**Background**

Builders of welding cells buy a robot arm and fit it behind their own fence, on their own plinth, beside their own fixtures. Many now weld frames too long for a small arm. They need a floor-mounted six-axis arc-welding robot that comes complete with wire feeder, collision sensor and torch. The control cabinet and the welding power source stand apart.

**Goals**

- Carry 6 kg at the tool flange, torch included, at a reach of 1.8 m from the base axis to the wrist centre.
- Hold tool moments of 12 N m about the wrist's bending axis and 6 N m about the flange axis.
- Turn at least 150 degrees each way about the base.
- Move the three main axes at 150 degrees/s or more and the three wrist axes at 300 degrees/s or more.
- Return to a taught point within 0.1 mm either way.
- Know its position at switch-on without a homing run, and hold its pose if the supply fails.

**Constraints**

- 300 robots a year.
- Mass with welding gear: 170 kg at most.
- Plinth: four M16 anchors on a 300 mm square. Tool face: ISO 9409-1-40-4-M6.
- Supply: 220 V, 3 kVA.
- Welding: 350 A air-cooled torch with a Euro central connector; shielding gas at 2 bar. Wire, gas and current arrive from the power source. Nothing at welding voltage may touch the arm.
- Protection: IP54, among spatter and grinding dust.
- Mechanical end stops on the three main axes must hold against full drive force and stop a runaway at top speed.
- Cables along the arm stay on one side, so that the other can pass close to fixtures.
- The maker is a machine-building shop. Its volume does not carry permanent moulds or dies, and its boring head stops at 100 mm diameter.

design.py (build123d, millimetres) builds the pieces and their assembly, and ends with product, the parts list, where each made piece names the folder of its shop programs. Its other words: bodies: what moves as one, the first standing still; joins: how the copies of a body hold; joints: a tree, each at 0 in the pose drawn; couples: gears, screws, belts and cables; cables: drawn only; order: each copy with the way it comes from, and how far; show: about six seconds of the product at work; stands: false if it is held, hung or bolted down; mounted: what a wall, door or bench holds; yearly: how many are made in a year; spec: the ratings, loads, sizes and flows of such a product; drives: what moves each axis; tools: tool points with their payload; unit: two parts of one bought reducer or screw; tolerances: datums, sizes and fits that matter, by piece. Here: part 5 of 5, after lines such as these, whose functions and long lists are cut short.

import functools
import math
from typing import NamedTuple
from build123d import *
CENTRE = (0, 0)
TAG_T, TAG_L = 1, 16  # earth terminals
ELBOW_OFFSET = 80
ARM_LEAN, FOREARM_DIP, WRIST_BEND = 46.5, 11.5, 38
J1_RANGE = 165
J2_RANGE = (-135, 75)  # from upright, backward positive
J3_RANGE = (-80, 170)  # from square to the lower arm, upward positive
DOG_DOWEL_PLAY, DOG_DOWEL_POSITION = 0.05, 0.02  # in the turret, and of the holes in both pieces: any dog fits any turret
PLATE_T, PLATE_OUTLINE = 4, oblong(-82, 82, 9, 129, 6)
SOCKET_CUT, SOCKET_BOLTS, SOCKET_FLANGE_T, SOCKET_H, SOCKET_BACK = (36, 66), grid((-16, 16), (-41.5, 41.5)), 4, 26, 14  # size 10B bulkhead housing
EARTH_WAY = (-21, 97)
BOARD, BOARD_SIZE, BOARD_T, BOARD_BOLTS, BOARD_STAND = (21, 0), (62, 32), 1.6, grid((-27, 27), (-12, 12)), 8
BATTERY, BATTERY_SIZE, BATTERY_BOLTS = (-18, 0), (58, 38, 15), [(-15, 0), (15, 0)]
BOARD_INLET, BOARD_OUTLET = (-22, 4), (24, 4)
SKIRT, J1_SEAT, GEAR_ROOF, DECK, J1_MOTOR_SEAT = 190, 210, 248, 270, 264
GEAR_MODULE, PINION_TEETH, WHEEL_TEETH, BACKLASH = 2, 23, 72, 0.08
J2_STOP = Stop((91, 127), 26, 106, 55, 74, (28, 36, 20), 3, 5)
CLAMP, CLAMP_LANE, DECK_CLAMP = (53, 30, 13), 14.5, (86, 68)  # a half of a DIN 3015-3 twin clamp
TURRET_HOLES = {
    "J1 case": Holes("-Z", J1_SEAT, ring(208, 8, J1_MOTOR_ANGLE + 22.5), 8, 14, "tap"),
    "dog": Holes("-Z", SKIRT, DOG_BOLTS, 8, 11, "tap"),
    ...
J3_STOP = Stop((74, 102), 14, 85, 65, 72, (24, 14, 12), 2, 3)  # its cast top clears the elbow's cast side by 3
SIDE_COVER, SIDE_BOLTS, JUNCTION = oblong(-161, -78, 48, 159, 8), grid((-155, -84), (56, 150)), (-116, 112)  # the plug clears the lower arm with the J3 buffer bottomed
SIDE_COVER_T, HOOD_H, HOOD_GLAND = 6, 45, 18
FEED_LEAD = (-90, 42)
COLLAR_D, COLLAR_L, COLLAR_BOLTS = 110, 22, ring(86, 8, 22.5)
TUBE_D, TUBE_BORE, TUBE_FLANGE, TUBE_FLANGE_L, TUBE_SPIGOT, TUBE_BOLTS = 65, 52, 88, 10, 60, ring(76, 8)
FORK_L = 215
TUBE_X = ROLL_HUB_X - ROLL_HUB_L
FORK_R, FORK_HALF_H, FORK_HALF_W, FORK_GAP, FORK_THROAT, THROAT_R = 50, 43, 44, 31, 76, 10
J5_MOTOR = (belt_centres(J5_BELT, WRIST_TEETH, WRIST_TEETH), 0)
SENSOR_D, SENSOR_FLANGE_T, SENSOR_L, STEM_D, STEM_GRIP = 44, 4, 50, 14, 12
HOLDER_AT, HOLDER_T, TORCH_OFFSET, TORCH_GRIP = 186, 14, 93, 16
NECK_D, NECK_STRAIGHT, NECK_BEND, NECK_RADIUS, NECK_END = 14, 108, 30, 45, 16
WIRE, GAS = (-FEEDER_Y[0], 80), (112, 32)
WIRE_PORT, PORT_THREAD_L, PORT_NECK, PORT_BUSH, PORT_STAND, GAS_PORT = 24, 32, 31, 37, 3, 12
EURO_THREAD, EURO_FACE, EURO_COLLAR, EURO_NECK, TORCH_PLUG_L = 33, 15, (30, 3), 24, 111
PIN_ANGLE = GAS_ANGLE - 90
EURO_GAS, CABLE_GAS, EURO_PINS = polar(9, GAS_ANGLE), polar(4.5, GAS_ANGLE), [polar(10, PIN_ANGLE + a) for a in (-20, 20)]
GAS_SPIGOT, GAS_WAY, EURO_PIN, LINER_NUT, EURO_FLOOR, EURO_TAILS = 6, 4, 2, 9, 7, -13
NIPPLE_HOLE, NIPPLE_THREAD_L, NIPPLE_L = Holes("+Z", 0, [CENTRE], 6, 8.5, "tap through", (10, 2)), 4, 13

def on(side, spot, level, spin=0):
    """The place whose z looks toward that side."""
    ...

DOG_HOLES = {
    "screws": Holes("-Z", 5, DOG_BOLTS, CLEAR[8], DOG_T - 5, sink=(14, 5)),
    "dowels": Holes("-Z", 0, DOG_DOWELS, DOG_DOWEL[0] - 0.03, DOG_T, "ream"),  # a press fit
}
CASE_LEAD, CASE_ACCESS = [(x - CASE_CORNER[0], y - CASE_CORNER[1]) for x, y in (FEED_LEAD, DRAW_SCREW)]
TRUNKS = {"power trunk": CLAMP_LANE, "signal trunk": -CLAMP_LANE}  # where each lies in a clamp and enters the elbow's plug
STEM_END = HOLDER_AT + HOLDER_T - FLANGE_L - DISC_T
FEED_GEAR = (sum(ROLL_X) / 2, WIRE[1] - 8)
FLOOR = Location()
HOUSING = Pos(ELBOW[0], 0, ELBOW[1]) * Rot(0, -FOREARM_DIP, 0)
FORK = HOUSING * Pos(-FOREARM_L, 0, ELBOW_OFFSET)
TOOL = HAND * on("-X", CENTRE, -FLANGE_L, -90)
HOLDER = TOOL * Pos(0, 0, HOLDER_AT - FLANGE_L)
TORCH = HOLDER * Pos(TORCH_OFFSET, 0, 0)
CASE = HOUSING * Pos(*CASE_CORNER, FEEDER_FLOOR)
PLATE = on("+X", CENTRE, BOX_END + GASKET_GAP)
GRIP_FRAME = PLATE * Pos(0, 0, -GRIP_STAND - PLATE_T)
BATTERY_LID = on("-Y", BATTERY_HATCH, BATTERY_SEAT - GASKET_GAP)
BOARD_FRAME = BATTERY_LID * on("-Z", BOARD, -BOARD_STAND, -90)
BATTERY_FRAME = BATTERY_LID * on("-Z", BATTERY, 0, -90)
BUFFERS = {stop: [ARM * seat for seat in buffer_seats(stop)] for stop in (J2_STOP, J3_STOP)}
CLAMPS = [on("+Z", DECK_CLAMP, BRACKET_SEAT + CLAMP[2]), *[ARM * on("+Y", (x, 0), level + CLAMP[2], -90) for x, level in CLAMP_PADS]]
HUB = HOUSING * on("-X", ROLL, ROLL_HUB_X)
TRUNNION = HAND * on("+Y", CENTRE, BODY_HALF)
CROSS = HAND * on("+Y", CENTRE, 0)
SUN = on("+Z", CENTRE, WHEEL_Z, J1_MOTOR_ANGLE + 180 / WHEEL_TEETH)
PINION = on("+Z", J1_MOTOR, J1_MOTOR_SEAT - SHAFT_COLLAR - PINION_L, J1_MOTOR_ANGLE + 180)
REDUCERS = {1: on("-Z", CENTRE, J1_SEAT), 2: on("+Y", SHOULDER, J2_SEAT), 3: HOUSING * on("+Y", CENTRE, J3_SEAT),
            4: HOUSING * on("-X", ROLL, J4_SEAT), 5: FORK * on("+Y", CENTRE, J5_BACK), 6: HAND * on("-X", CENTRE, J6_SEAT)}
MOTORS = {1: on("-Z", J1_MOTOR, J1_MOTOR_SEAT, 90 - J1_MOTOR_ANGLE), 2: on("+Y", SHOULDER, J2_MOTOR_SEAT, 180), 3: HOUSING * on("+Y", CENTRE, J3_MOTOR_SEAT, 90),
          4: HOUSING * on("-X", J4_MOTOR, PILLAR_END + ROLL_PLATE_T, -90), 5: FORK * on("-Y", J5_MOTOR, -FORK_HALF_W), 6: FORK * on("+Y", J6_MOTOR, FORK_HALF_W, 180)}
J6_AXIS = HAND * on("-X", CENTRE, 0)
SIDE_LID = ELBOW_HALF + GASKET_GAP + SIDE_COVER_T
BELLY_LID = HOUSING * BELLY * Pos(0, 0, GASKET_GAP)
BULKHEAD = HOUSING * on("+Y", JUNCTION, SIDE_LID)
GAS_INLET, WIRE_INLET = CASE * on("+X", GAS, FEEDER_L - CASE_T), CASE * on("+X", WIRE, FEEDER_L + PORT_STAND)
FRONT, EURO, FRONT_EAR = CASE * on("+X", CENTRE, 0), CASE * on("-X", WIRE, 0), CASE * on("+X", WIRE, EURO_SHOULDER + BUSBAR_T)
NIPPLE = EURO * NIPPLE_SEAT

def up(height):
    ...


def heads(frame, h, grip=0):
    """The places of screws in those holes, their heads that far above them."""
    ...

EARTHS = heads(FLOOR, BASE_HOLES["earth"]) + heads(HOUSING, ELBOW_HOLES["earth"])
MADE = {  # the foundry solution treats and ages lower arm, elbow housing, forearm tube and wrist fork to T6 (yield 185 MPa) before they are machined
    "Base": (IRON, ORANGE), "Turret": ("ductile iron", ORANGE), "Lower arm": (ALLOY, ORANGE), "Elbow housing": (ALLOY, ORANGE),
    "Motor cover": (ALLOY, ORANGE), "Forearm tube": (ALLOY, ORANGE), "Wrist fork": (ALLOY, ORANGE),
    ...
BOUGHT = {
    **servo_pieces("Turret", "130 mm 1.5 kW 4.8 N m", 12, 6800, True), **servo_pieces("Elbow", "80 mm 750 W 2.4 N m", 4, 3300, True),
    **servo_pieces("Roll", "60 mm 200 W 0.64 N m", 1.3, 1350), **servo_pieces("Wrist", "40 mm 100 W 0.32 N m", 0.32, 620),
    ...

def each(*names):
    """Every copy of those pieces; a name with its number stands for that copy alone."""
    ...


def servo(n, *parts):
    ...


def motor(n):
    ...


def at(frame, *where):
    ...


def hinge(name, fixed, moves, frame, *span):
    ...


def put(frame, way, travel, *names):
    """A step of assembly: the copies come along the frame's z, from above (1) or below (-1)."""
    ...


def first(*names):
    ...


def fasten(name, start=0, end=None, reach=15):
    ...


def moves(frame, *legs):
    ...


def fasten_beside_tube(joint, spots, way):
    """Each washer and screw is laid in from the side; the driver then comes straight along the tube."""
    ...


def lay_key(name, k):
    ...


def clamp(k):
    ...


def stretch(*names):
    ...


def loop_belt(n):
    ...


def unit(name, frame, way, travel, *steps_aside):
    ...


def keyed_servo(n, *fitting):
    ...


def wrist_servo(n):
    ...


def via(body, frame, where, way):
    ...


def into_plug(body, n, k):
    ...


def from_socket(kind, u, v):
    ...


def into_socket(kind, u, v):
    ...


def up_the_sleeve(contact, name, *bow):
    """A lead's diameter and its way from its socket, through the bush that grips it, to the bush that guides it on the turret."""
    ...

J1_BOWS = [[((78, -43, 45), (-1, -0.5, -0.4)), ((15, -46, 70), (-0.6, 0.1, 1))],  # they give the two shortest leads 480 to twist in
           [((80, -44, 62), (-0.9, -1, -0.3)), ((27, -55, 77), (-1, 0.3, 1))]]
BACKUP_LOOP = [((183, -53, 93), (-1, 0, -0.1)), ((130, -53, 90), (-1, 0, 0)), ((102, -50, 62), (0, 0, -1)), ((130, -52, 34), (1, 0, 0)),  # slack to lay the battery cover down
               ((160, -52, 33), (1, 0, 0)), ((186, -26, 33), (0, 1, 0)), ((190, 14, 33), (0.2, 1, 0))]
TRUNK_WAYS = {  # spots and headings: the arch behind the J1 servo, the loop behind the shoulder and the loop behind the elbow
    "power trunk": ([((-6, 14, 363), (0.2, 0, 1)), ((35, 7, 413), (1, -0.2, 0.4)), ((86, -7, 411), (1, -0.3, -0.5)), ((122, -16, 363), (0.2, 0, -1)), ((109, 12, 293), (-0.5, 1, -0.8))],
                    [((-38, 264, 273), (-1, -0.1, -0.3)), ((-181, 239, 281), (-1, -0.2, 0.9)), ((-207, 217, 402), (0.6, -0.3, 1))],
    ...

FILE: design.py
TORCH_BOW = [((-496, 132, 234), (-0.6, 1, -0.3)), ((-622, 230, 190), (-1, 0.15, -0.25)), ((-800, 144, 152), (-1, -0.9, -0.2))]


def trunk(contact, name):
    """A trunk arches over the deck to its first clamp. It passes J2 and J3 in open loops across their axes, which bend and hardly twist."""
    lane, (arch, shoulder, elbow) = TRUNKS[name], TRUNK_WAYS[name]
    clamped = lambda body, k: [via(body, CLAMPS[k], (lane, end * CLAMP[1] / 2, 0), (0, 1, 0)) for end in (-1, 1)]
    return cable(*up_the_sleeve(contact, name), *[via("turret", FLOOR, *stage) for stage in arch], *clamped("turret", 0),
                 *[via(body, FLOOR, *stage) for body, stage in zip(("turret", "turret", "lower arm"), shoulder)], *clamped("lower arm", 1), *clamped("lower arm", 2),
                 *[via(body, HOUSING, *stage) for body, stage in zip(("lower arm", "elbow", "elbow"), elbow)],
                 via("elbow", BULKHEAD, (0, lane, SOCKET_H + HOOD_H + HOOD_GLAND), (0, 0, -1)))


def from_junction(u, v):
    return via("elbow", HOUSING, (JUNCTION[0] + u, SIDE_LID - SOCKET_BACK, JUNCTION[1] + v), (0, -1, 0))


def down_the_tube(y, z):
    return [from_junction(7 - y, z - 23), via("elbow", HOUSING, (-130, y, ELBOW_OFFSET + z), (-1, 0, 0)), via("forearm", HOUSING, (TUBE_X, y, ELBOW_OFFSET + z), (-1, 0, 0))]


def cable(d, *through, finish="black rubber"):
    return {"d": d, "finish": finish, "through": list(through)}


def pose(seconds, *angles, **how):
    return {"move": {f"J{k + 1}": angle for k, angle in enumerate(angles)}, "seconds": seconds, **how}


J1_RATIO, J2_RATIO, J3_RATIO, J4_RATIO, J5_RATIO, J6_RATIO = 32.54, 161, 105, 50, 80, 50
ELBOW_ANGLE = -ARM_LEAN - FOREARM_DIP  # from square to the lower arm
SIDEWAYS = on("+Y", CENTRE, 0)
BOARD_TOP = BOARD_FRAME * up(BOARD_T)

product = {
    "name": "Six-axis arc-welding robot, 6 kg, 1.8 m",
    "yearly": 300,
    "pieces": {**{name: {"folder": name.lower().replace(" ", "_"), "material": material, "finish": finish} for name, (material, finish) in MADE.items()}, **BOUGHT},
    "bodies": {
        "base": ["Base-1"],
        "turret": each("Turret", "J1 reducer case", "J1 case seal", "Centre bearing outer-2", "Sleeve lip seal", "Wave washer", "Harness bush", *motor(1), *motor(2), *servo(1, "seal"), *servo(2, "seal"),
                       "Stop dog", "Dog dowel", "Harness bracket", *clamp(1), "J2 reducer case", "J2 case seal", "J1 case screw", "J1 motor screw", "Dog screw",
                       "Bracket screw", "J1 grease plug", "J2 grease plug", "J2 case screw", "J2 motor screw"),
        "J1 input": each("J1 input gear", "Centre wheel", "Wheel screw", "Centre bearing inner"),
        "J1 rotor": each(*servo(1, "rotor"), "Key-1", "Pinion", "Pinion washer", "Pinion screw"),
        "J2 rotor": each(*servo(2, "rotor"), "Key-2", "J2 input gear", "Input gear screw-1"),
        "lower arm": each("Lower arm", "J2 reducer output", "J2 output seal", "J3 reducer output", "J3 output seal", "Shoulder cover", "Arm tip cover", "Buffer", "Elbow buffer",
                          *clamp(2), *clamp(3), "J2 output screw", "J3 output screw", "Arm grease plug", "Arm cover screw", "J2 buffer screw", "J3 buffer screw",
                          "Shoulder gasket", "Arm tip gasket", "J2 output washer", "J3 output washer"),
        "elbow": each("Elbow housing", "J3 reducer case", "J3 case seal", *motor(3), *servo(3, "seal"), *motor(4), "Motor cover", "Side cover", "Rear cover", "Elbow connector",
                      "Elbow plug", "J4 circular spline", "Roll motor plate", "J4 belt", "Nose bearing outer", "Nose retainer", "Nose screw", "J3 case screw", "J3 motor screw", "Motor cover screw",
                      "Side cover screw", "Rear cover screw", "J4 case screw", "J4 motor screw", "J4 plate screw", "Feeder shelf", "Insulator", "Feeder spacer", "Feeder case",
                      "Feeder end", "Feeder lid", "Feed plate", "Feed motor", "Feed roll", "Torch plug", "Wire inlet", "Gas valve", "Gas nipple", "Gas nut", "Shelf screw",
                      "Feeder foot screw", "Wire drive screw", "Lid screw", "Elbow hatch", "Hatch screw", "Lead grommet", "Feed motor screw", "Feed roll screw",
                      "Motor cover gasket", "Side gasket", "Rear gasket", "Hatch gasket", "Elbow grease plug", "Foot washer", "Drive washer", "Port bush", "Lid nut",
                      "Connector screw", "Draw screw", "Earth terminal-2", "Earth screw-2", "Insulating ring", "Shelf ring", "Shelf bush", "Shelf washer", "Busbar", "Busbar washer",
                      "Busbar nut", "Feeder front", "Torch socket", "Socket flange", "Torch socket screw", "Torch socket nut", "Union nut", "Guide tube", "Wire drive nut"),
        "J3 rotor": each(*servo(3, "rotor"), "Key-3", "J3 input gear", "Input gear screw-2"),
        "J4 input": each("J4 wave generator", "Roll pulley", "Pulley screw-5", "Roll key-1"),
        "J4 rotor": each(*servo(4, "rotor"), "Roll motor pulley", "Pulley screw-6", "Roll key-2"),
        "forearm": each("Forearm tube", "Roll hub", "Roll spacer", "Roll sleeve", "J4 flexspline", "Nose bearing inner", "Wrist fork", *motor(5), *motor(6), "Wrist motor plate", "J5 belt",
                        "J6 belt", "J5 circular spline", "Cheek bearing outer", "Bearing retainer", "Wrist gasket", "Pitch belt cover", "Twist belt cover", "Wrist panel", "Panel gasket",
                        "J4 output screw", "Collar screw", "Fork screw", "Wrist motor screw", "Wrist plate screw", "J5 case screw", "Retainer screw", "Belt cover screw", "Panel screw",
                        "Collar washer", "Fork washer", "Link dowel-1", "Diamond pin-2", "J5 input bearing outer-1"),
        "J5 input": each("J5 wave generator", "Wrist pulley-1", "Pulley screw-1", "Wrist key-1", "J5 input bearing inner"),
        "J5 rotor": each(*servo(5, "rotor"), "Wrist pulley-2", "Pulley screw-2", "Wrist key-2"),
        "wrist": each("Wrist body", "J5 flexspline", "Trunnion", "Cheek bearing inner", "Shaft bearing outer", "J6 circular spline", "J5 output screw", "Trunnion screw", "J6 case screw",
                      "J5 input bearing outer-2", "Gear cartridge", "Wrist grease plug"),
        "cross shaft": each("Cross shaft", "Shaft bearing inner-1", "Shaft bearing inner-2", "Spacer", "Wrist pulley-3", "Pulley screw-3", "Mitre gear-1", "Mitre screw-1", "Wrist key-3", "Wrist key-5"),
        "J6 rotor": each(*servo(6, "rotor"), "Wrist pulley-4", "Pulley screw-4", "Wrist key-4"),
        "J6 input": each("J6 wave generator", "Mitre gear-2", "Mitre screw-2", "Wrist key-6", "Gear spacer", "Shaft bearing inner-3", "Shaft bearing inner-4"),
        "flange": each("Tool flange", "J6 flexspline", "Flange dowel", "Insulating disc", "Collision sensor", "Torch holder", "Torch neck", "Gas diffuser", "Contact tip",
                       "Gas nozzle", "J6 output screw", "Disc screw", "Disc washer", "Sensor screw", "Holder screw", "Holder key", "Diamond pin-1"),
    },
    "joins": [  # one ring of each ball bearing is tight; the other slides
        ["Centre bearing inner-1", "J1 input gear-1", "press"], ["Centre bearing inner-2", "J1 input gear-1", "press"],
        ["Sleeve lip seal-1", "Turret-1", "press"], ["Harness bush-1", "Turret-1", "press"], ["Grip bush-1", "Grip plate-1", "press"], ["Earth grommet-1", "Grip plate-1", "press"],
        ["Skirt seal-1", "Base-1", "press"],  # stretched on from a free bore of about 200
        ["Nose bearing inner-1", "Roll hub-1", "press"], *[[nut, "Feeder case-1", "press"] for nut in each("Lid nut")],
        ["Cheek bearing inner-1", "Trunnion-1", "press"], ["Lead grommet-1", "Elbow housing-1", "press"],
        *[[bearing, seat, "press"] for bearing, seat in zip(each("Shaft bearing outer"), ["Trunnion-1"] * 2 + ["Gear cartridge-1"] * 2)],
        ["Link dowel-1", "Roll hub-1", "press"], ["Diamond pin-2", "Wrist fork-1", "press"], ["Diamond pin-1", "Tool flange-1", "press"],
        *[[dowel, "Stop dog-1", "press"] for dowel in each("Dog dowel")],
        ["Torch holder-1", "Collision sensor-1", "clamp"], ["Torch holder-1", "Torch neck-1", "clamp"],
        *[[end, "Feeder case-1", "weld"] for end in each("Feeder front", "Feeder end")], *[[cell, "Battery holder-1", "snap"] for cell in each("Lithium cell")],
    ],
    # The controller limits the ranges, keeps the tool off the robot's own body, and runs it only behind a closed fence; J1 to J3 have buffered stops as well.
    # It speeds J2 and J3 up over 0.3 s at least. Both together, at full reach with 6 kg, tilt the nose bearing by 261 N m: 6.7 kN, a third of its C.
    # It holds each drive to its peak torque, so in that lift J3 takes 0.34 s.
    "joints": [
        hinge("J1", "base", "turret", up(J1_SEAT), -J1_RANGE, J1_RANGE),
        hinge("J2", "turret", "lower arm", REDUCERS[2], J2_RANGE[0] - ARM_LEAN, J2_RANGE[1] - ARM_LEAN),
        hinge("J3", "lower arm", "elbow", REDUCERS[3], J3_RANGE[0] - ELBOW_ANGLE, J3_RANGE[1] - ELBOW_ANGLE),
        hinge("J4", "elbow", "forearm", REDUCERS[4], -180, 180),
        hinge("J5", "forearm", "wrist", CROSS, WRIST_BEND - 130, WRIST_BEND + 130),
        hinge("J6", "wrist", "flange", REDUCERS[6], -360, 360),
        hinge("J1 input", "turret", "J1 input", SUN), hinge("J1 rotor", "turret", "J1 rotor", PINION),
        hinge("J2 rotor", "turret", "J2 rotor", MOTORS[2]), hinge("J3 rotor", "elbow", "J3 rotor", MOTORS[3]),
        hinge("J4 input", "elbow", "J4 input", REDUCERS[4]), hinge("J4 rotor", "elbow", "J4 rotor", MOTORS[4]),
        hinge("J5 input", "forearm", "J5 input", REDUCERS[5]), hinge("J5 rotor", "forearm", "J5 rotor", FORK * on("+Y", J5_MOTOR, -FORK_HALF_W)),
        hinge("J6 input", "wrist", "J6 input", REDUCERS[6]), hinge("cross shaft", "wrist", "cross shaft", TRUNNION), hinge("J6 rotor", "forearm", "J6 rotor", MOTORS[6]),
    ],
    "couples": [
        {"follows": "J1 input", "drive": "J1", "ratio": -J1_RATIO, "between": ["J1 input gear-1", "J1 reducer output-1"], "unit": True},
        {"follows": "J1 rotor", "drive": "J1 input", "ratio": -WHEEL_TEETH / PINION_TEETH, "between": ["Pinion-1", "Centre wheel-1"]},
        {"follows": "J2 rotor", "drive": "J2", "ratio": J2_RATIO, "between": ["J2 input gear-1", "J2 reducer output-1"], "unit": True},
        {"follows": "J3 rotor", "drive": "J3", "ratio": -J3_RATIO, "between": ["J3 input gear-1", "J3 reducer output-1"], "unit": True},
        *[{"follows": f"J{n} input", "drive": f"J{n}", "ratio": -ratio, "between": [f"J{n} wave generator-1", f"J{n} flexspline-1"], "unit": True}
          for n, ratio in ((4, J4_RATIO), (5, J5_RATIO), (6, J6_RATIO))],
        {"follows": "J4 rotor", "drive": "J4 input", "between": ["Roll motor pulley-1", "Roll pulley-1"], "belt": "J4 belt-1"},
        {"follows": "J5 rotor", "drive": "J5 input", "between": ["Wrist pulley-2", "Wrist pulley-1"], "belt": "J5 belt-1"},
        {"follows": "cross shaft", "drive": "J6 input", "ratio": -1, "between": ["Mitre gear-1", "Mitre gear-2"]},
        # The J6 belt passes the J5 axis, so this rotor also makes one turn for each of J5, which the couple leaves out
        {"follows": "J6 rotor", "drive": "cross shaft", "between": ["Wrist pulley-4", "Wrist pulley-3"], "belt": "J6 belt-1"},
    ],
    # Rated and peak torque: the lesser of motor x ratio x efficiency and what the reducer bears.
    "drives": [{"joint": f"J{n}", "by": servo(n, "stator", "rotor"), "rated": rated, "peak": peak, "speed": speed, "brake": True, **({"with": "J5"} if n == 6 else {})}
               for n, rated, peak, speed in ((1, 410, 1200, 175), (2, 650, 1900, 175), (3, 167, 412, 185), (4, 33, 73, 330), (5, 18, 51, 360), (6, 7, 23, 600))],
    "tools": [{"on": "Tool flange-1", "at": at(TOOL), "payload_kg": 6}],
    # Rails, all from the cabinet through the two base sockets: six 220 V three-phase drive outputs (J1, J2 7 A, 21 A peak; J3 4 A, 12 A; J4 1.5 A, 4.5 A;
    # J5, J6 1 A, 3 A); 24 V 3 A for the six brakes; 5 V 1 A for the six encoders; 24 V 4 A from the welder for feed motor and gas valve; earth.
    # 3.6 V 0.3 mA comes from the lithium cells through the battery board to the encoders' cores at the signal socket.
    # Power socket: J1 and J2 on the 40 A contacts, J5 and J6 on the 10 A contacts beside them, J3 and J4 on the 16 A module.
    # Signal socket: 24 encoder cores, the battery's and the sensor's pair on the 4 A modules; 12 brake and 4 feeder cores on the 10 A module.
    # Elbow connector: 12 phases and 4 feeder cores on the 16 A modules; 16 encoder, 2 battery and 2 sensor cores, and 4 brakes with their return, on the 4 A module.
    # Each servo has a power and brake lead and an encoder lead to its own drive. As far as the elbow, phases, brakes and a 2.5 mm2 earth of J3 to J6 run in the
    # screened power trunk; encoders, feeder and collision sensor in the signal trunk. All are robot cable for 360 degrees a metre of twist each way.
    # The sensor's pair runs on in the torch cable; it and the stop buttons open the cabinet's safety relay,
    # which cuts the drives and drops the brakes. The cabinet holds the breakers and fuses of its rails; the battery's fuse is on the board.
    # Base and elbow have earth terminals; turret and fork are earthed through their servos' flanges. The lower arm holds nothing electric.
    # Welding current, wire and gas come from the welder, which is not a part of the robot, to the feeder's rear end; the busbar takes the 350 A on to the torch socket.
    "cables": [
        cable(*up_the_sleeve((2, 18), "J1 power", *J1_BOWS[0]), into_plug("turret", 1, 1)),  # J1 power and brake
        cable(*up_the_sleeve((-13, 29), "J1 encoder", *J1_BOWS[1]), into_plug("turret", 1, 0)),  # J1 encoder
        cable(*up_the_sleeve((2, -18), "J2 power"), via("turret", FLOOR, (-36, -34, 345), (-0.4, -0.6, 1)), via("turret", FLOOR, (-62, -118, 424), (-0.6, -1, 0.7)), into_plug("turret", 2, 0)),  # J2 power and brake
        cable(*up_the_sleeve((-10, -24), "J2 encoder"), via("turret", FLOOR, (-44, -24, 345), (-0.4, -0.6, 1)), via("turret", FLOOR, (-70, -104, 426), (-0.6, -1, 0.7)), into_plug("turret", 2, 1)),  # J2 encoder
        trunk((13, 0), "power trunk"), trunk((-13, -8), "signal trunk"),
        *[cable(5, from_junction(-6 + 21 * k, -29), via("elbow", HOUSING, (-104, -22, 52 - 8 * k), (0.3, -1, -0.6)), via("elbow", HOUSING, (-70, -68, 20 - 10 * k), (0.8, -1, -0.6)),
                into_plug("elbow", 3, k)) for k in (0, 1)],  # J3 power and brake, encoder
        *[cable(4, from_junction(15, -24 + 5 * k), via("elbow", HOUSING, (-88 - k, 35 - k, 100 + 7 * k), (0.8, -0.5, 1)), into_plug("elbow", 4, k)) for k in (0, 1)],  # J4
        *[cable(4, *down_the_tube(y, z), via("forearm", FORK, (FORK_L, lane, 18), (-1, 0, 0.2)), *([via("forearm", FORK, (170, lane + 4, 25), (-1, 0, 0))] if n == 5 else []),
                into_plug("forearm", n, k)) for n, k, y, z, lane in ((5, 0, 3, -3, 14), (5, 1, 3, 3, 6), (6, 0, -3, -3, -13), (6, 1, -3, 3, -7))],  # J5, J6
        cable(5, from_junction(10, -8), via("elbow", HOUSING, (-101, 36, 114), (0.5, -0.6, 1)), via("elbow", HOUSING, (*FEED_LEAD, 155), (0, 0, 1)),
              via("elbow", CASE, (*CASE_LEAD, WIRE[1] - 40), (0, 0, 1))),  # feed motor, gas valve and sensor pair
        cable(3, via("elbow", CASE, (140, 128, WIRE[1] - 28), (1, 0, -0.3)), via("elbow", GAS_INLET, (7, 7, -34), (0, 0, 1))),  # gas valve
        cable(3, via("elbow", CASE, (83, 124, FEED_GEAR[1]), (-1, 0, 0)),
              via("elbow", EURO * Rot(0, 0, PIN_ANGLE), (PORT_BUSH / 2 - 0.5, 0, EURO_TAILS), (-1, 0, 0))),  # sensor pair, to the torch socket's two contacts
        cable(3, from_socket("power", -10, 28), via("base", GRIP_FRAME, (*EARTH_WAY, PLATE_T + 3), (0, 0, -1)), via("base", GRIP_FRAME, (*EARTH_WAY, -8), (0, 0, -1)),
              via("base", EARTHS[0], (6.2, 0, TAG_L), (0, 0, -1)), finish="green plastic"),  # earth of the base
        cable(3, from_junction(-11, -29), via("elbow", HOUSING, (-104, -22, 36), (0.5, -1, -0.5)), via("elbow", HOUSING, (-78, -38, 27), (1, 0, 0)),
              via("elbow", EARTHS[1], (6.2, 0, TAG_L), (0, 0, -1)), finish="green plastic"),  # earth of the elbow
        cable(8, via("elbow", GAS_INLET, (0, 0, -44), (0, 0, -1)), via("elbow", CASE, (42, *GAS), (-1, 0, 0)), via("elbow", NIPPLE, (0, 0, NIPPLE_L), (0, 0, -1)), finish="blue plastic"),  # gas hose
        cable(3, via("base", BATTERY_FRAME, (-27, 0, BATTERY_SIZE[2] - 3), (0, 0, 1)), via("base", BATTERY_FRAME, (-24, 22, 29), (0.1, 1, 0)),
              via("base", BOARD_TOP, (*BOARD_INLET, 0), (0, 0, -1)), finish="red plastic"),  # battery
        cable(4, via("base", BOARD_TOP, (*BOARD_OUTLET, 0), (0, 0, 1)), *[via("base", FLOOR, *stage) for stage in BACKUP_LOOP], into_socket("signal", 6, -28)),  # encoder backup
        # Torch: current, wire, gas and the sensor's pair. It is 870 long; its slack for the wrist lies in a bow to the far side
        cable(14, via("elbow", EURO, (0, 0, TORCH_PLUG_L), (0, 0, 1)), *[via("elbow", HOUSING, *stage) for stage in TORCH_BOW], via("flange", TORCH, (0, 0, -30), (0, 0, 1))),
        cable(3, via("flange", HOLDER, (0, 16, SENSOR_L - STEM_END + HOLDER_T), (0, 0, 1)), via("flange", HOLDER, (35, 6, -3), (1, -0.2, 0)),
              via("flange", TORCH, (-NECK_D / 2, 0, -30), (1, 0, -0.6))),  # the sensor's pair leaves the torch cable's sheath, insulated from the neck
    ],

    # The finished harness is drawn through J1 with its modules unclipped from the base sockets' frames, and laid into the slit bushes and open clamps.
    "order": [
        first("Base"), *unit("sleeve", FLOOR, 1, 60, first("Cable sleeve"), stretch("Sleeve seal")), fasten("Sleeve screw"), put(FLOOR, 1, 120, "Skirt seal"),
        put(FLOOR, -1, 170, "Earth terminal-1"), fasten("Earth screw", 0, 1), fasten("Drain plug"),
        *unit("turret", FLOOR, 1, 200,
              first("Turret"), put(FLOOR, -1, 100, "Sleeve lip seal"), put(FLOOR, -1, 100, "Wave washer"),
              *unit("centre gear", FLOOR, -1, 100, first("J1 input gear"), put(FLOOR, 1, 40, "Centre wheel"), fasten("Wheel screw"),
                    put(FLOOR, -1, 30, "Centre bearing inner-1", "Centre bearing outer-1"), put(FLOOR, 1, 30, "Centre bearing inner-2", "Centre bearing outer-2")),
              *unit("J1 reducer", FLOOR, -1, 80, first("J1 reducer case", "J1 reducer output"), stretch("J1 case seal"), put(FLOOR, -1, 20, "J1 output seal")),
              fasten("J1 case screw"), put(FLOOR, -1, 60, "Stop dog"), put(FLOOR, -1, 60, "Dog dowel"), fasten("Dog screw")),
        fasten("J1 output screw"), put(FLOOR, 1, 260, "Harness bush"), fasten("J1 grease plug"), fasten("J2 grease plug"),
        *unit("J2 reducer", SIDEWAYS, 1, 200, first("J2 reducer case", "J2 reducer output"), stretch("J2 case seal"), put(SIDEWAYS, 1, 20, "J2 output seal")),
        fasten("J2 case screw"),
        *keyed_servo(2, put(MOTORS[2], 1, 50, "J2 input gear"), fasten("Input gear screw", 0, 1)), fasten("J2 motor screw"),
        *keyed_servo(1, put(MOTORS[1], 1, 50, "Pinion"), put(MOTORS[1], 1, 20, "Pinion washer"), fasten("Pinion screw")), fasten("J1 motor screw"),
        put(FLOOR, 1, 260, "Harness bracket"), fasten("Bracket screw"),
        *unit("lower arm", SIDEWAYS, 1, 200, first("Lower arm"),
              *[step for stop, name, screw in ((J2_STOP, "Buffer", "J2 buffer screw"), (J3_STOP, "Elbow buffer", "J3 buffer screw")) for k in (0, 1)
                for step in (put(BUFFERS[stop][k], 1, 80, f"{name}-{k + 1}"), fasten(screw, k, k + 1))]),
        put(SIDEWAYS, 1, 80, "J2 output washer"), fasten("J2 output screw"),
        *unit("elbow", SIDEWAYS, -1, 320,
              first("Elbow housing"),
              *unit("J3 reducer", SIDEWAYS, 1, 80, first("J3 reducer case", "J3 reducer output"), stretch("J3 case seal"), put(SIDEWAYS, 1, 20, "J3 output seal")),
              fasten("J3 case screw"), fasten("Elbow grease plug"), put(SIDEWAYS, -1, 80, "Earth terminal-2"), fasten("Earth screw", 1),
              *keyed_servo(3, put(MOTORS[3], 1, 50, "J3 input gear"), fasten("Input gear screw", 1)), fasten("J3 motor screw"),
              *unit("J4 reducer", HUB, 1, 130, first("J4 circular spline", "J4 flexspline", "J4 wave generator"), lay_key("Roll key", 1),
                    put(HUB, -1, 30, "Roll pulley"), fasten("Pulley screw", 4, 5)),
              fasten("J4 case screw"),
              *unit("J4 servo", HUB, -1, 260, first(*motor(4), *servo(4, "rotor")), put(HUB, 1, 50, "Roll motor plate"), fasten("J4 motor screw"),
                    lay_key("Roll key", 2), put(HUB, 1, 30, "Roll motor pulley"), fasten("Pulley screw", 5)),
              loop_belt(4), fasten("Draw screw"), fasten("J4 plate screw", reach=220), put(HUB, 1, 120, "Roll sleeve"), put(HUB, 1, 40, "Roll spacer"),
              *unit("roll hub", HUB, 1, 60, first("Roll hub"), put(HUB, 1, 30, "Link dowel-1"),  # pressed on the bench, with the anvil under the hub's flange
                    put(HUB, -1, 40, "Nose retainer"), put(HUB, -1, 40, "Nose bearing inner", "Nose bearing outer")),
              fasten("Nose screw"), fasten("J4 output screw"),
              put(BELLY_LID, 1, 40, "Hatch gasket"), put(BELLY_LID, 1, 40, "Elbow hatch"), fasten("Hatch screw")),
        put(SIDEWAYS, 1, 80, "J3 output washer"), fasten("J3 output screw"), fasten("Arm grease plug"),
        *unit("forearm", HUB, 1, 300,
              first("Wrist fork"),
              *unit("wrist body", REDUCERS[6], 1, 140, first("Wrist body"),
                    *unit("J6 reducer", REDUCERS[6], 1, 60, first("J6 circular spline", "J6 flexspline", "J6 wave generator"),
                          *unit("cartridge", J6_AXIS, -1, 50, first("Gear cartridge"), put(J6_AXIS, -1, 20, "Shaft bearing inner-3", "Shaft bearing outer-3"),
                                put(J6_AXIS, 1, 20, "Shaft bearing inner-4", "Shaft bearing outer-4")),
                          put(J6_AXIS, -1, 30, "Gear spacer"), lay_key("Wrist key", 6), put(J6_AXIS, -1, 30, "Mitre gear-2"), fasten("Mitre screw", 1)),
                    fasten("J6 case screw"), fasten("Wrist grease plug")),
              put(SIDEWAYS, -1, 50, "J5 circular spline", "J5 flexspline", "J5 wave generator", "J5 input bearing inner", "J5 input bearing outer"),
              fasten("J5 case screw"), fasten("J5 output screw"),
              *unit("trunnion", SIDEWAYS, 1, 70, first("Trunnion"), put(SIDEWAYS, -1, 20, "Shaft bearing inner-1", "Shaft bearing outer-1"),
                    put(SIDEWAYS, 1, 20, "Shaft bearing inner-2", "Shaft bearing outer-2"), put(SIDEWAYS, -1, 60, "Cross shaft"),
                    lay_key("Wrist key", 5), put(SIDEWAYS, -1, 30, "Mitre gear-1"), fasten("Mitre screw", 0, 1)),
              fasten("Trunnion screw"), put(SIDEWAYS, 1, 40, "Cheek bearing inner", "Cheek bearing outer"), put(SIDEWAYS, 1, 40, "Bearing retainer"),
              fasten("Retainer screw"), put(SIDEWAYS, 1, 40, "Spacer"), *wrist_servo(5), *wrist_servo(6),
              *unit("flange", TOOL, 1, 30, first("Tool flange"), put(TOOL, -1, 20, "Diamond pin-1")), fasten("J6 output screw"), put(TOOL, 1, 30, "Flange dowel"),
              put(HUB, -1, 30, "Diamond pin-2"), put(HUB, -1, 30, "Forearm tube"), *fasten_beside_tube("Fork", TUBE_BOLTS, -1)),
        *fasten_beside_tube("Collar", COLLAR_BOLTS, 1),
        put(SIDEWAYS, -1, 220, "Wrist gasket-1"), put(SIDEWAYS, -1, 220, "Pitch belt cover"), fasten("Belt cover screw", 0, 7),
        put(SIDEWAYS, 1, 220, "Wrist gasket-2"), put(SIDEWAYS, 1, 220, "Twist belt cover"), fasten("Belt cover screw", 7),
        put(FORK, 1, 100, "Panel gasket"), put(FORK, 1, 100, "Wrist panel"), fasten("Panel screw"),
        put(SIDEWAYS, -1, 200, "Motor cover gasket"), put(SIDEWAYS, -1, 200, "Motor cover"), fasten("Motor cover screw"),
        put(HUB, -1, 100, "Rear gasket"), put(HUB, -1, 100, "Rear cover"), fasten("Rear cover screw"), put(SIDEWAYS, 1, 160, "Side gasket", "Shoulder gasket", "Arm tip gasket"),
        *unit("side cover", SIDEWAYS, 1, 160, first("Side cover"), put(SIDEWAYS, 1, 30, "Elbow connector", "Elbow plug"), fasten("Connector screw")), fasten("Side cover screw"),
        put(SIDEWAYS, 1, 160, "Shoulder cover", "Arm tip cover"), fasten("Arm cover screw"),
        *[put(place, 1, 60, copy) for k, place in enumerate(CLAMPS) for copy in clamp(k + 1)],
        put(FLOOR, 1, 100, "Stop post"), fasten("Cradle screw"), put(FLOOR, 1, 80, "Stop pad"), fasten("Pad screw", 0, 2), fasten("Pad screw", 2),
        put(PLATE, 1, 40, "Plate gasket"),
        *unit("connector plate", PLATE, 1, 120, first("Connector plate"), put(PLATE, 1, 30, "Base socket", "Signal socket"), fasten("Socket screw"),
              put(PLATE, -1, 30, "Grip pillar"), *unit("grip plate", PLATE, -1, 30, first("Grip plate"), put(PLATE, 1, 30, "Grip bush", "Earth grommet")), fasten("Grip plate screw")),
        fasten("Plate screw"), put(FLOOR, -1, 30, "Base cover"), fasten("Base cover screw"), put(BATTERY_LID, 1, 120, "Battery gasket"),
        *unit("battery cover", BATTERY_LID, 1, 140, first("Battery cover"), put(BATTERY_LID, -1, 30, "Standoff", "Battery holder"), put(BATTERY_LID, -1, 30, "Battery board"),
              fasten("Board screw"), put(BATTERY_LID, -1, 30, "Lithium cell")),
        fasten("Battery cover screw"),
        put(CASE, 1, 30, "Shelf ring"), put(CASE, 1, 40, "Feeder shelf"), put(CASE, 1, 30, "Shelf bush"), put(CASE, 1, 30, "Shelf washer"), fasten("Shelf screw"), put(CASE, 1, 30, "Feeder spacer"),
        *unit("feeder case", CASE, 1, 40, first("Feeder case"), put(CASE, -1, 20, "Lid nut", "Wire drive nut"),
              *unit("feeder front", EURO, 1, 30, first("Feeder front"), put(FRONT, 1, 20, "Torch socket nut")), put(FRONT, 1, 30, "Feeder end")),
        *[{"put": each(name), "path": moves(CASE, (0, 0, 60), (0, -200, 0))} for name in ("Lead grommet", "Foot washer", "Feeder foot screw", "Insulating ring")],
        {"put": each("Gas valve"), "path": moves(CASE, (-25, 0, 0), (0, 0, 20), (0, -200, 0))}, put(GAS_INLET, 1, 30, "Gas nut"),
        {"group": "wire drive", "steps": [first("Feed plate"), put(SIDEWAYS, 1, 40, "Feed motor"), fasten("Feed motor screw"), put(SIDEWAYS, -1, 30, "Feed roll"), fasten("Feed roll screw")]},
        {"put": ["@wire drive"], "path": moves(CASE, (0, 0, 4), (0, -30, 0), (0, 0, 20), (0, -200, 0))},
        *[{"put": each(name), "path": moves(CASE, (0, 0, lift), (0, -200, 0))} for lift, name in ((27, "Insulator"), (15, "Drive washer"), (50, "Wire drive screw"))],
        put(SIDEWAYS, -1, 200, "Busbar"),
        put(WIRE_INLET, 1, 40, "Port bush"), put(WIRE_INLET, 1, 40, "Wire inlet"),
        put(EURO, 1, 50, "Torch socket", "Socket flange"), fasten("Torch socket screw"), {"put": each("Gas nipple"), "path": moves(NIPPLE, (0, 0, 16)) + moves(CASE, (0, -200, 0))},
        *[{"put": each(name), "path": moves(CASE, (back, 0, 0), (0, -200, 0))} for back, name in ((13, "Busbar washer"), (10.8, "Busbar nut"))],
        put(EURO, 1, 80, "Guide tube"), put(EURO, 1, 40, "Torch plug", "Union nut"),
        put(SIDEWAYS, -1, 160, "Feeder lid"), fasten("Lid screw"),
        put(TOOL, 1, 30, "Insulating disc"), put(TOOL, 1, 30, "Disc washer"), fasten("Disc screw"), put(TOOL, 1, 30, "Collision sensor"), fasten("Sensor screw"),
        lay_key("Holder key", 1),
        *unit("torch", TOOL, 1, 40, first("Torch neck", "Gas diffuser", "Contact tip", "Gas nozzle"), lay_key("Holder key", 2), put(TOOL, -1, 70, "Torch holder")), fasten("Holder screw"),
    ],
    "show": [
        pose(1, 13, -51, 28, 30, 17, 23), pose(0.4, 13.5, -56, 25, 31, 23, 27),
        *[pose(0.55, *angles, steady=True) for angles in ((7, -54, 21.5, 16, 27, 14), (0, -53, 20, 0, 28, 0), (-7, -54, 21.5, -16, 27, -14), (-13.5, -56, 25, -31, 23, -27))],
        pose(0.3, -13, -51, 28, -30, 17, -23),
        pose(1.2, -60, -45, 65, 150, -30, 90),
        pose(1.2, 0, 0, 0, 0, 0, 0),
    ],
    "tolerances": {  # each pair of dowel holes is reamed in one set-up
        name: {"features": [{"at": at(place), "size": "H7", "position": DOG_DOWEL_POSITION} for place in heads(FLOOR, h, -h.depth / 2)]}
        for name, h in (("Turret", TURRET_HOLES["dog dowel"]), ("Stop dog", DOG_HOLES["dowels"]))},
    "stands": False,
    "mounted": ["Base-1"],
    # IP54 is the arm's; the feeder's case has no gasket and is IP20
    "spec": {"grams": 153000, "volts": 220, "watts": 3000, "ip": 54, "mates": [["Base-1", "holes 300"], ["Tool flange-1", "PCD 40"]],
             "flows": [{"of": "argon", "bar": 2, "in": at(GAS_INLET, 0, 0, 14), "out": at(EURO, *CABLE_GAS, TORCH_PLUG_L - 2), "bore": 3}]},
}
